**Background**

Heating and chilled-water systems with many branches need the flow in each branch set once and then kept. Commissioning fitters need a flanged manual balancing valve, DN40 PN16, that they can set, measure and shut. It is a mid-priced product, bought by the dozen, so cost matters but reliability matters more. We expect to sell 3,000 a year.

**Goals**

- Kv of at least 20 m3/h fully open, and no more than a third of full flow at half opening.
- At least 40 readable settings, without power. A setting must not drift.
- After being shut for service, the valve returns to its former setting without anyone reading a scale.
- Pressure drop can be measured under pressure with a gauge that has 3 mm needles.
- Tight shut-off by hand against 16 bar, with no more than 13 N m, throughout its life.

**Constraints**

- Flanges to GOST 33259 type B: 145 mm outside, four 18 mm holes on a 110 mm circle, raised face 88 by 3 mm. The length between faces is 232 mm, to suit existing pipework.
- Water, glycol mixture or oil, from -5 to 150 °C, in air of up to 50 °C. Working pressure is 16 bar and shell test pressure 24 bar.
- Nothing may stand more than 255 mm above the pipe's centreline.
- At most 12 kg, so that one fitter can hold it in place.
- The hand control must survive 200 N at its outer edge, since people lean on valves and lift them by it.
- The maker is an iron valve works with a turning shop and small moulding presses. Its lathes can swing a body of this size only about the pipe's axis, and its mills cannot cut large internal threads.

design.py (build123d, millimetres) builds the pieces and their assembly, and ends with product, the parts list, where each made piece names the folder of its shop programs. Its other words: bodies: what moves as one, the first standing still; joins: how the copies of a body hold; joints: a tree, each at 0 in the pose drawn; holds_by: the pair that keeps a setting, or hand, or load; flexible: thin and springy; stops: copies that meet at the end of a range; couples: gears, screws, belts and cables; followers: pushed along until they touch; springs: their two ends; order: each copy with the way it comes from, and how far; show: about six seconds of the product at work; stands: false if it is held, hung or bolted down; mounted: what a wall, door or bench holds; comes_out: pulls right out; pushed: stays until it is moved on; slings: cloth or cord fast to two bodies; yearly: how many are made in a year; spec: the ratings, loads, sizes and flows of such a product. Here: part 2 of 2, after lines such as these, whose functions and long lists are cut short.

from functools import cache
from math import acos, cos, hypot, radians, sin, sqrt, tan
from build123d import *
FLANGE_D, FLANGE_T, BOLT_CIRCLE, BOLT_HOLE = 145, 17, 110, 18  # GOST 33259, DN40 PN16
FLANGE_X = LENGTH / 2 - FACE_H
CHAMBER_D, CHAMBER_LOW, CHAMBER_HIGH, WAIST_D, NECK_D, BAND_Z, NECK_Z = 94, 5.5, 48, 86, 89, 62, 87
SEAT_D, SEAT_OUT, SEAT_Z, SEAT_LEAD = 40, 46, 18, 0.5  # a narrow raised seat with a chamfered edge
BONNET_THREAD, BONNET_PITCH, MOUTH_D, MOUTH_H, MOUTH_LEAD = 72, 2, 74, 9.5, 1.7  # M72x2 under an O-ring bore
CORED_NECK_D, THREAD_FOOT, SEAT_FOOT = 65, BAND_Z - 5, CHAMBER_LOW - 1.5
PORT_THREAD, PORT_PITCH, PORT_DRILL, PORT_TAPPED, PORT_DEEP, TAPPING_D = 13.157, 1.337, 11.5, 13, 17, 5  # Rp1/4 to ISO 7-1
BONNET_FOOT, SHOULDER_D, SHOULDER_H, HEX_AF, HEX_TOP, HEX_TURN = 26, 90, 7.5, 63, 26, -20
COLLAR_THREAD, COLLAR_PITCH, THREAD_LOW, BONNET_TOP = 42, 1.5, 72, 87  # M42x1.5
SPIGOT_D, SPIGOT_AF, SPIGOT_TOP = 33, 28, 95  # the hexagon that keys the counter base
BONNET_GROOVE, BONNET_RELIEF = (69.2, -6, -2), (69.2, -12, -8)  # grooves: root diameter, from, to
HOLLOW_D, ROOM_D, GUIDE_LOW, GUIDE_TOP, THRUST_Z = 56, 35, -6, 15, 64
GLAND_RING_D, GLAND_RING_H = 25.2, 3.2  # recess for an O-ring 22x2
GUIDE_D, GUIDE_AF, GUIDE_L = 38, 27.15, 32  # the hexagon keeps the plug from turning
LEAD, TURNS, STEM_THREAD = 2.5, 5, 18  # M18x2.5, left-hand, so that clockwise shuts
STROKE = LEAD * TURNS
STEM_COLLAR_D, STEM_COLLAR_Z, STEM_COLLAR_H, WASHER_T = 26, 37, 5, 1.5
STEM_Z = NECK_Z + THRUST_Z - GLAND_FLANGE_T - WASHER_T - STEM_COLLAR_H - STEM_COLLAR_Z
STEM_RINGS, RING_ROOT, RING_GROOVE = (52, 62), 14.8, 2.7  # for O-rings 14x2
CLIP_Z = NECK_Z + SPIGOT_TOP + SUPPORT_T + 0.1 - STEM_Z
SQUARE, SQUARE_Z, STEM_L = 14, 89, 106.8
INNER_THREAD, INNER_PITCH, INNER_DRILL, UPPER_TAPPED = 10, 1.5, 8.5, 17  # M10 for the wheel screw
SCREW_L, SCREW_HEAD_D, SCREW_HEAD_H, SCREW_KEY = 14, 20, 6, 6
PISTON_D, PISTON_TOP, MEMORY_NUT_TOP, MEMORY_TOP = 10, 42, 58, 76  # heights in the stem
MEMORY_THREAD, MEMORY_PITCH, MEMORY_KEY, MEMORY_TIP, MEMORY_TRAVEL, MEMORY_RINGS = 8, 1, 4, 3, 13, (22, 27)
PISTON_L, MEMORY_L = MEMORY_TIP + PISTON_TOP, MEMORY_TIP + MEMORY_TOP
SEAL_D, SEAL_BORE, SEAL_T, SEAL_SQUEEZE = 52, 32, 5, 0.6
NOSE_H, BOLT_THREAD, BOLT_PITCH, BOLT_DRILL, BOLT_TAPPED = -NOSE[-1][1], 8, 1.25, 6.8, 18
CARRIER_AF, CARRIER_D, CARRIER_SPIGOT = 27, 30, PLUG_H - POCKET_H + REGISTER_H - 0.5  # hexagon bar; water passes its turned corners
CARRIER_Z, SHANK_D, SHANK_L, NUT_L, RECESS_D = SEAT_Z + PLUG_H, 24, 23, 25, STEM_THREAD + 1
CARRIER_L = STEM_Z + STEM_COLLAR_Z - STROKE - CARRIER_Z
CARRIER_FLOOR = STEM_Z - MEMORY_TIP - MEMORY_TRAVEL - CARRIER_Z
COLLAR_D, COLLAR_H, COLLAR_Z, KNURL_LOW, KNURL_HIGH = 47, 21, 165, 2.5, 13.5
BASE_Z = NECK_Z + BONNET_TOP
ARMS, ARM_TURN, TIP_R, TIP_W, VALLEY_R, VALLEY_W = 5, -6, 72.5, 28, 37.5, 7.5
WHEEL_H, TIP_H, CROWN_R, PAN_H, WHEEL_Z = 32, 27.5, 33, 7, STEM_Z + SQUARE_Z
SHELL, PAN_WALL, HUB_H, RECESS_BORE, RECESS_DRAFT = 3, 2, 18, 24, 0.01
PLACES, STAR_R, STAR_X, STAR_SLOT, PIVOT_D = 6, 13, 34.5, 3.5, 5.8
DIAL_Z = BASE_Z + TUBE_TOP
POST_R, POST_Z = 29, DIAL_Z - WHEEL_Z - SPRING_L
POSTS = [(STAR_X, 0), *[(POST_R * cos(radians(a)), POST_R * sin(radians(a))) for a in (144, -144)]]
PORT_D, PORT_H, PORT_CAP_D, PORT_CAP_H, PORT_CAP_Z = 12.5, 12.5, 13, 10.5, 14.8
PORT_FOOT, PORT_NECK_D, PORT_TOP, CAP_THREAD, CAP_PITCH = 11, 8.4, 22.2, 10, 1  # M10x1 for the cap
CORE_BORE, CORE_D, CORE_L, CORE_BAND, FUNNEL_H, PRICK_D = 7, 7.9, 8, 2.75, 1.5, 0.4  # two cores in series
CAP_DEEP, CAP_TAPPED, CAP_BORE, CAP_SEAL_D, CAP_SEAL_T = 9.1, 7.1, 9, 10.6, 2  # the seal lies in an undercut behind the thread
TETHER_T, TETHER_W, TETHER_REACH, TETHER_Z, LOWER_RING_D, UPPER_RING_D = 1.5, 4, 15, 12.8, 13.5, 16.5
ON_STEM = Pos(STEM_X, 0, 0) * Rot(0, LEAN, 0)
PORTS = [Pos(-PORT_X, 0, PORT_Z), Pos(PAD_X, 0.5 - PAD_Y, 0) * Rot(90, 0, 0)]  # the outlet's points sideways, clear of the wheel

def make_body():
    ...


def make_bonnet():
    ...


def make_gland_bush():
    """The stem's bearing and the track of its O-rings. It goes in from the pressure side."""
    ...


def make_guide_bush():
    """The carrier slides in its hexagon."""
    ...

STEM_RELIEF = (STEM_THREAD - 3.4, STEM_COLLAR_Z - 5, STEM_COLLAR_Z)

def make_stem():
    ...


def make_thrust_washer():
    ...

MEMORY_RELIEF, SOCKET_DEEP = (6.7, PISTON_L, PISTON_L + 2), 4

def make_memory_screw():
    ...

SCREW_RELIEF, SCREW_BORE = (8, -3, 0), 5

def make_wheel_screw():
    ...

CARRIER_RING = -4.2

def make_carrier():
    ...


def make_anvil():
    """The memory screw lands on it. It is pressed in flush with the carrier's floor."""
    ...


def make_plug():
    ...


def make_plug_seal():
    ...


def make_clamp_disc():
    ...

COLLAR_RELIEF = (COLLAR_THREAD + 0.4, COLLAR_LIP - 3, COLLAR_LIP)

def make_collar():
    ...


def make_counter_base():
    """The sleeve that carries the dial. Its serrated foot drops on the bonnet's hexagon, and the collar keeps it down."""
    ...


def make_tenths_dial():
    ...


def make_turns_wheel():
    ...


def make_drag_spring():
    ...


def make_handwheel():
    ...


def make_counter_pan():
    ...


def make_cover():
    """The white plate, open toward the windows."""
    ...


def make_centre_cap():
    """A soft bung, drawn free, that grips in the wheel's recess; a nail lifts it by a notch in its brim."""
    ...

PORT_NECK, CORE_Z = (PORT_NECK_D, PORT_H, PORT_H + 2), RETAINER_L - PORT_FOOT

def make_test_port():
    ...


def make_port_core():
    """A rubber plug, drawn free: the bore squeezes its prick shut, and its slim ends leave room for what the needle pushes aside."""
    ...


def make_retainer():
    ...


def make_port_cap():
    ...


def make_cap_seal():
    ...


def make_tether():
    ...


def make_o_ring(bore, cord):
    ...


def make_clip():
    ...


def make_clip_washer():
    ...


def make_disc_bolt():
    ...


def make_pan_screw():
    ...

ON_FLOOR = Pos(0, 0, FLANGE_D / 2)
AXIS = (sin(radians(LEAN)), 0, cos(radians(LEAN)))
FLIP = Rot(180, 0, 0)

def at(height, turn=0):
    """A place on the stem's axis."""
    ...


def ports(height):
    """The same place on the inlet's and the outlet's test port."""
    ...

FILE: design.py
if __name__ == "__main__":
    stem_ring, tether = make_o_ring(14, 2), make_tether()
    assembly = Compound(children=[
        ON_FLOOR * make_body(),  # Body-1
        at(NECK_Z, HEX_TURN) * make_bonnet(),  # Bonnet-1
        at(NECK_Z + BONNET_GROOVE[1] + 2) * make_o_ring(69, 3),  # Bonnet ring-1
        at(NECK_Z + THRUST_Z) * make_gland_bush(),  # Gland bush-1
        at(NECK_Z + THRUST_Z + GLAND_RING_H / 2) * make_o_ring(22, 2),  # Gland ring-1
        at(NECK_Z + GUIDE_TOP - GUIDE_L) * make_guide_bush(),  # Guide bush-1
        at(STEM_Z, ARM_TURN) * make_stem(),  # Stem-1
        at(STEM_Z + STEM_COLLAR_Z + STEM_COLLAR_H) * make_thrust_washer(),  # Thrust washer-1
        *[at(STEM_Z + z) * stem_ring for z in STEM_RINGS],  # Stem ring
        at(NECK_Z + SPIGOT_TOP) * make_clip_washer(),  # Clip washer-1
        at(STEM_Z + CLIP_Z) * make_clip(),  # Clip-1
        at(STEM_Z - MEMORY_TIP) * make_memory_screw(),  # Memory screw-1
        *[at(STEM_Z - MEMORY_TIP + z) * make_o_ring(7.5, 1.5) for z in MEMORY_RINGS],  # Memory ring
        at(CARRIER_Z) * make_carrier(),  # Carrier-1
        at(CARRIER_Z + CARRIER_FLOOR) * make_anvil(),  # Anvil-1
        at(CARRIER_Z + CARRIER_RING) * make_o_ring(14, 2),  # Plug ring-1
        at(SEAT_Z) * make_plug(),  # Plug-1
        at(SEAT_Z - SEAL_SQUEEZE) * make_plug_seal(),  # Plug seal-1
        at(SEAT_Z) * make_clamp_disc(),  # Clamp disc-1
        at(SEAT_Z - NOSE_H) * FLIP * make_disc_bolt(),  # Disc bolt-1
        at(COLLAR_Z) * make_collar(),  # Collar-1
        at(BASE_Z, ARM_TURN) * make_counter_base(),  # Counter base-1
        at(DIAL_Z, ARM_TURN) * make_tenths_dial(),  # Tenths dial-1
        at(WHEEL_Z, ARM_TURN) * make_handwheel(),  # Handwheel-1
        at(DIAL_Z, ARM_TURN) * Pos(STAR_X, 0, 0) * make_turns_wheel(),  # Turns wheel-1
        at(WHEEL_Z + POST_Z, ARM_TURN) * Pos(STAR_X, 0, 0) * make_drag_spring(),  # Drag spring-1
        at(WHEEL_Z, ARM_TURN) * make_counter_pan(),  # Counter pan-1
        *[at(WHEEL_Z + POST_Z - PAN_WALL, ARM_TURN) * Pos(x, y) * FLIP * make_pan_screw() for x, y in POSTS],  # Pan screw
        at(WHEEL_Z + HUB_H) * make_wheel_screw(),  # Wheel screw-1
        at(WHEEL_Z + WHEEL_H, ARM_TURN) * make_cover(),  # Cover-1
        at(WHEEL_Z + WHEEL_H, ARM_TURN + 90) * make_centre_cap(),  # Centre cap-1
        *[place * make_test_port() for place in ports(0)],  # Test port
        *[place * make_port_core() for place in ports(CORE_Z + CORE_L) + ports(CORE_Z)],  # Port core
        *[place * make_retainer() for place in ports(-PORT_FOOT)],  # Retainer
        *[place * make_port_cap() for place in ports(PORT_CAP_Z)],  # Port cap
        *[place * make_cap_seal() for place in ports(PORT_CAP_Z + CAP_DEEP - CAP_SEAL_T)],  # Cap seal
        ports(TETHER_Z)[0] * Rot(0, 0, 100) * tether,  # Blue tether-1
        ports(TETHER_Z)[1] * Rot(0, 0, 10) * tether,  # Red tether-1
    ])


def point(place):
    return list(place.position)


def thread(male, d, pitch, low, high):
    return {"male": male, "d": d, "pitch": pitch, "from": [0, 0, low], "to": [0, 0, high]}


def made(folder, material, finish, *threads):
    return {"folder": folder, "material": material, "finish": finish, **({"threads": list(threads)} if threads else {})}


def o_ring(size):
    return {"bought": f"ORING {size}", "material": FKM}


def put(*copies, way=AXIS, travel=40):
    return {"put": list(copies), "from": list(way), "travel": travel}


BELOW, UP, DOWN = [-a for a in AXIS], (0, 0, 1), (0, 0, -1)
OUTWARD, INWARD = (UP, (0, -1, 0)), (DOWN, (0, 1, 0))  # at the inlet's and the outlet's test port
OPEN, PAN_SCREWS = 360 * TURNS, ["Pan screw-1", "Pan screw-2", "Pan screw-3"]
IRON, STAINLESS, STEEL, PAINT = "ductile iron", "stainless steel 304", "free-cutting steel 11SMnPb30", "#2b302d paint"
BRASS = "brass CW602N"  # keeps its zinc in hot, aggressive water
HARDENED = "stainless steel 420"  # hardened to about 50 HRC after turning
PTFE = "PTFE"
FKM = "rubber FKM"  # peroxide-cured, since the valve is rated for oils as well as hot water and glycol
BODY_THREADS = [{**thread(False, BONNET_THREAD, BONNET_PITCH, 0, 0), "from": point(ON_STEM * Pos(0, 0, NECK_Z - MOUTH_H)), "to": point(ON_STEM * Pos(0, 0, THREAD_FOOT))},
                *[{**thread(False, PORT_THREAD, PORT_PITCH, 0, 0), "from": point(place), "to": point(place * Pos(0, 0, -PORT_TAPPED))} for place in PORTS]]

product = {
    "name": "Flanged balancing valve DN40 PN16",
    "yearly": 3000,
    "pieces": {
        "Body": made("body", IRON, PAINT, *BODY_THREADS),
        "Bonnet": made("bonnet", IRON, PAINT, thread(True, BONNET_THREAD, BONNET_PITCH, -BONNET_FOOT, BONNET_RELIEF[1]), thread(True, COLLAR_THREAD, COLLAR_PITCH, THREAD_LOW + 3, BONNET_TOP)),
        "Stem": made("stem", STAINLESS, "stainless steel", thread(True, STEM_THREAD, LEAD, 0, STEM_RELIEF[1]), thread(False, MEMORY_THREAD, MEMORY_PITCH, PISTON_TOP, MEMORY_NUT_TOP),
                     thread(False, INNER_THREAD, INNER_PITCH, STEM_L - UPPER_TAPPED, STEM_L)),
        "Gland bush": made("gland_bush", BRASS, "brass"),
        "Guide bush": made("guide_bush", BRASS, "brass"),
        "Thrust washer": made("thrust_washer", PTFE, "white plastic"),
        "Memory screw": made("memory_screw", HARDENED, "stainless steel", thread(True, MEMORY_THREAD, MEMORY_PITCH, MEMORY_RELIEF[2], MEMORY_L)),
        "Wheel screw": made("wheel_screw", STEEL, "zinc steel", thread(True, INNER_THREAD, INNER_PITCH, -SCREW_L, SCREW_RELIEF[1])),
        "Carrier": made("carrier", BRASS, "brass", thread(False, STEM_THREAD, LEAD, CARRIER_L - NUT_L, CARRIER_L), thread(False, BOLT_THREAD, BOLT_PITCH, -CARRIER_SPIGOT, BOLT_TAPPED - CARRIER_SPIGOT)),
        "Anvil": made("anvil", HARDENED, "stainless steel"),
        "Plug": made("plug", STAINLESS, "stainless steel"),
        "Plug seal": made("plug_seal", FKM, "black rubber"),
        "Clamp disc": made("clamp_disc", STAINLESS, "stainless steel"),
        "Collar": made("collar", "brass C360", "brass", thread(False, COLLAR_THREAD, COLLAR_PITCH, 0, COLLAR_RELIEF[1])),
        "Counter base": made("counter_base", "PPS-GF40", "#26292a plastic"),
        "Tenths dial": made("tenths_dial", "acetal (POM)", "white plastic"),
        "Turns wheel": made("turns_wheel", "acetal (POM)", "white plastic"),
        "Drag spring": made("drag_spring", STAINLESS, "stainless steel"),
        "Handwheel": made("handwheel", "PA6-GF30", "#1d201f plastic"),
        "Counter pan": made("counter_pan", "PA6-GF30", "#1d201f plastic"),
        "Cover": made("cover", "ABS", "white plastic"),
        "Centre cap": made("centre_cap", "TPE", "white plastic"),
        "Test port": made("test_port", BRASS, "brass", thread(True, PORT_THREAD, PORT_PITCH, -PORT_FOOT, 0), thread(True, CAP_THREAD, CAP_PITCH, PORT_NECK[2], PORT_TOP)),
        "Port core": made("port_core", FKM, "black rubber"),
        "Retainer": made("retainer", BRASS, "brass"),
        "Port cap": made("port_cap", BRASS, "brass", thread(False, CAP_THREAD, CAP_PITCH, 0, CAP_TAPPED)),
        "Cap seal": made("cap_seal", FKM, "black rubber"),
        "Blue tether": made("tether", "silicone", "#1784c8 plastic"),
        "Red tether": made("tether", "silicone", "#cc2630 plastic"),
        "Bonnet ring": o_ring("69x3"), "Gland ring": o_ring("22x2"), "Stem ring": o_ring("14x2"), "Plug ring": o_ring("14x2"), "Memory ring": o_ring("7.5x1.5"),
        "Clip": {"bought": "circlip DIN 471 18x1.2", "material": "stainless spring steel 301", "finish": "stainless steel", "flexible": True},
        "Clip washer": {"bought": "support washer DIN 988 18x25x1.5", "material": STAINLESS, "finish": "stainless steel"},
        "Disc bolt": {"bought": "ISO4017 M8x25", "material": STAINLESS},
        "Pan screw": {"bought": "TAPPING 2.9x9.5"},
    },
    "bodies": {
        "body": ["Body-1"],
        "wheel": ["Stem-1", "Stem ring-1", "Stem ring-2", "Clip-1", "Handwheel-1", "Wheel screw-1", "Cover-1", "Centre cap-1", "Counter pan-1", "Drag spring-1", *PAN_SCREWS],
        "plug": ["Carrier-1", "Anvil-1", "Plug ring-1", "Plug-1", "Plug seal-1", "Clamp disc-1", "Disc bolt-1"],
        "memory stop": ["Memory screw-1", "Memory ring-1", "Memory ring-2"],
        "turns wheel": ["Turns wheel-1"],
        **{f"cap {n}": [f"Port cap-{n}", f"Cap seal-{n}"] for n in (1, 2)},
    },
    "joins": [["Gland bush-1", "Bonnet-1", "press"], ["Guide bush-1", "Bonnet-1", "press"], ["Anvil-1", "Carrier-1", "press"],
              ["Cover-1", "Handwheel-1", "glue"], ["Centre cap-1", "Handwheel-1", "press"],
              ["Retainer-1", "Test port-1", "press"], ["Retainer-2", "Test port-2", "press"],
              ["Test port-1", "Body-1", "glue"], ["Test port-2", "Body-1", "glue"],  # anaerobic thread sealant
              ["Disc bolt-1", "Carrier-1", "glue"], ["Wheel screw-1", "Stem-1", "glue"],  # low-strength thread locker
              ["Blue tether-1", "Test port-1", "snap"], ["Red tether-1", "Test port-2", "snap"]],  # their rings are stretched into the grooves of port and cap

    "joints": [
        {"name": "wheel", "type": "hinge", "on": "body", "moves": "wheel", "at": point(at(STEM_Z)), "axis": AXIS, "range": [0, OPEN], "holds_by": ["Stem ring-1", "Gland bush-1"]},
        {"name": "lift", "type": "slide", "on": "body", "moves": "plug", "at": point(at(CARRIER_Z)), "axis": AXIS, "range": [0, STROKE]},
        {"name": "memory", "type": "screw", "on": "wheel", "moves": "memory stop", "at": point(at(STEM_Z)), "axis": AXIS, "pitch": MEMORY_PITCH,
         "range": [-360 * MEMORY_TRAVEL / MEMORY_PITCH, 0], "holds_by": ["Memory ring-1", "Stem-1"]},
        {"name": "count", "type": "hinge", "on": "wheel", "moves": "turns wheel", "at": point(at(DIAL_Z, ARM_TURN) * Pos(STAR_X, 0, 0)), "axis": AXIS,
         "holds_by": ["Turns wheel-1", "Handwheel-1"]},
        *[{"name": f"cap {n}", "type": "screw", "on": "body", "moves": f"cap {n}", "at": point(place), "axis": OUTWARD[n - 1], "pitch": CAP_PITCH,
           "range": [0, 360 * 8], "comes_out": True, "holds_by": [f"Cap seal-{n}", f"Test port-{n}"]} for n, place in enumerate(ports(PORT_CAP_Z), 1)],
    ],
    "slings": [["Blue tether-1", "body", "cap 1"], ["Red tether-1", "body", "cap 2"]],
    "couples": [{"follows": "lift", "drive": "wheel", "ratio": LEAD / 360, "between": ["Carrier-1", "Stem-1"], "left": True}],
    "springs": [{"copy": "Drag spring-1", "from": ["wheel", point(at(WHEEL_Z + POST_Z, ARM_TURN) * Pos(STAR_X, 0, 0))],
                 "to": ["turns wheel", point(at(DIAL_Z, ARM_TURN) * Pos(STAR_X, 0, 0))]}],
    "followers": [{"joint": "count", "between": ["Turns wheel-1", "Tenths dial-1"], "pushed": True}],
    "stops": [{"joint": "wheel", "at": 0, "between": ["Clamp disc-1", "Body-1"]}, {"joint": "wheel", "at": OPEN, "between": ["Carrier-1", "Stem-1"]},
              {"joint": "memory", "at": 0, "between": ["Memory screw-1", "Stem-1"]},
              {"joint": "memory", "at": -360 * MEMORY_TRAVEL / MEMORY_PITCH, "between": ["Memory screw-1", "Anvil-1"]}],

    "order": [
        {"group": "plug", "steps": [{"put": ["Carrier-1"]}, put("Anvil-1", travel=70), *[put(copy, way=BELOW) for copy in ("Plug ring-1", "Plug-1", "Plug seal-1", "Clamp disc-1", "Disc bolt-1")]]},
        {"group": "memory", "steps": [{"put": ["Memory screw-1"]}, put("Memory ring-2", way=BELOW), put("Memory ring-1", way=BELOW)]},
        {"group": "stem", "steps": [{"put": ["Stem-1"]}, put("Thrust washer-1", travel=80), put("Stem ring-1", travel=70), put("Stem ring-2", travel=60),
                                    put("@memory", way=BELOW, travel=85), put("@plug", way=BELOW)]},
        {"group": "gland", "steps": [{"put": ["Gland bush-1"]}, put("Gland ring-1")]},
        {"group": "bonnet", "steps": [{"put": ["Bonnet-1"]}, put("@gland", way=BELOW, travel=130), put("Guide bush-1", way=BELOW, travel=50), put("Bonnet ring-1", way=BELOW),
                                      put("@stem", way=BELOW, travel=160), put("Clip washer-1"), put("Clip-1")]},
        *[{"group": f"port {n}", "steps": [{"put": [f"Test port-{n}"]}, *[put(copy, way=INWARD[n - 1]) for copy in (f"Port core-{n}", f"Port core-{n + 2}", f"Retainer-{n}")]]} for n in (1, 2)],
        *[{"group": f"sealed cap {n}", "steps": [{"put": [f"Port cap-{n}"]}, put(f"Cap seal-{n}", way=INWARD[n - 1])]} for n in (1, 2)],
        {"group": "sleeve", "steps": [{"put": ["Counter base-1"]}, put("Collar-1", travel=60)]},
        {"group": "head", "steps": [{"put": ["Handwheel-1"]}, put("Cover-1"),  # the wheel lies face down while the counter goes in
                                    *[put(copy, way=BELOW) for copy in ("Turns wheel-1", "Drag spring-1", "Tenths dial-1", "Counter pan-1")],
                                    put(*PAN_SCREWS, way=BELOW), put("@sleeve", way=BELOW)]},
        {"put": ["Body-1"]}, put("@bonnet", travel=100),  # it is tightened to 150 N m with the plug raised, and the valve is shut before the head goes on
        put("@port 1", way=UP), put("@port 2", way=OUTWARD[1]), put("Blue tether-1", way=UP), put("Red tether-1", way=OUTWARD[1]),
        put("@sealed cap 1", way=UP), put("@sealed cap 2", way=OUTWARD[1]),
        put("@head", travel=60), put("Wheel screw-1"), put("Centre cap-1"),
    ],
    "show": [{"move": {"wheel": OPEN}, "seconds": 3.5}, {"move": {"wheel": 0}, "seconds": 3}],
    "stands": False, "mounted": ["Body-1"],
    "spec": {
        "size": [None, FLANGE_D, None], "grams": 10000, "mates": [["Body-1", f"PCD {BOLT_CIRCLE}"]],
        "work": [{"drive": "wheel", "by": "hand", "out": "lift", "travel": STROKE, "newtons": 3300}],
        "loads": [{"in": "Body-1", "bar": 16}, {"in": "Bonnet-1", "bar": 16}, {"joint": "wheel", "newton_metres": 13}],
        "flows": [{"of": "water", "bar": 16, "in": [-FLANGE_X, 0, FLANGE_D / 2], "out": [FLANGE_X, 0, FLANGE_D / 2], "open": {"wheel": OPEN}, "shut": {"wheel": 0}, "bore": 30}],
    },
}
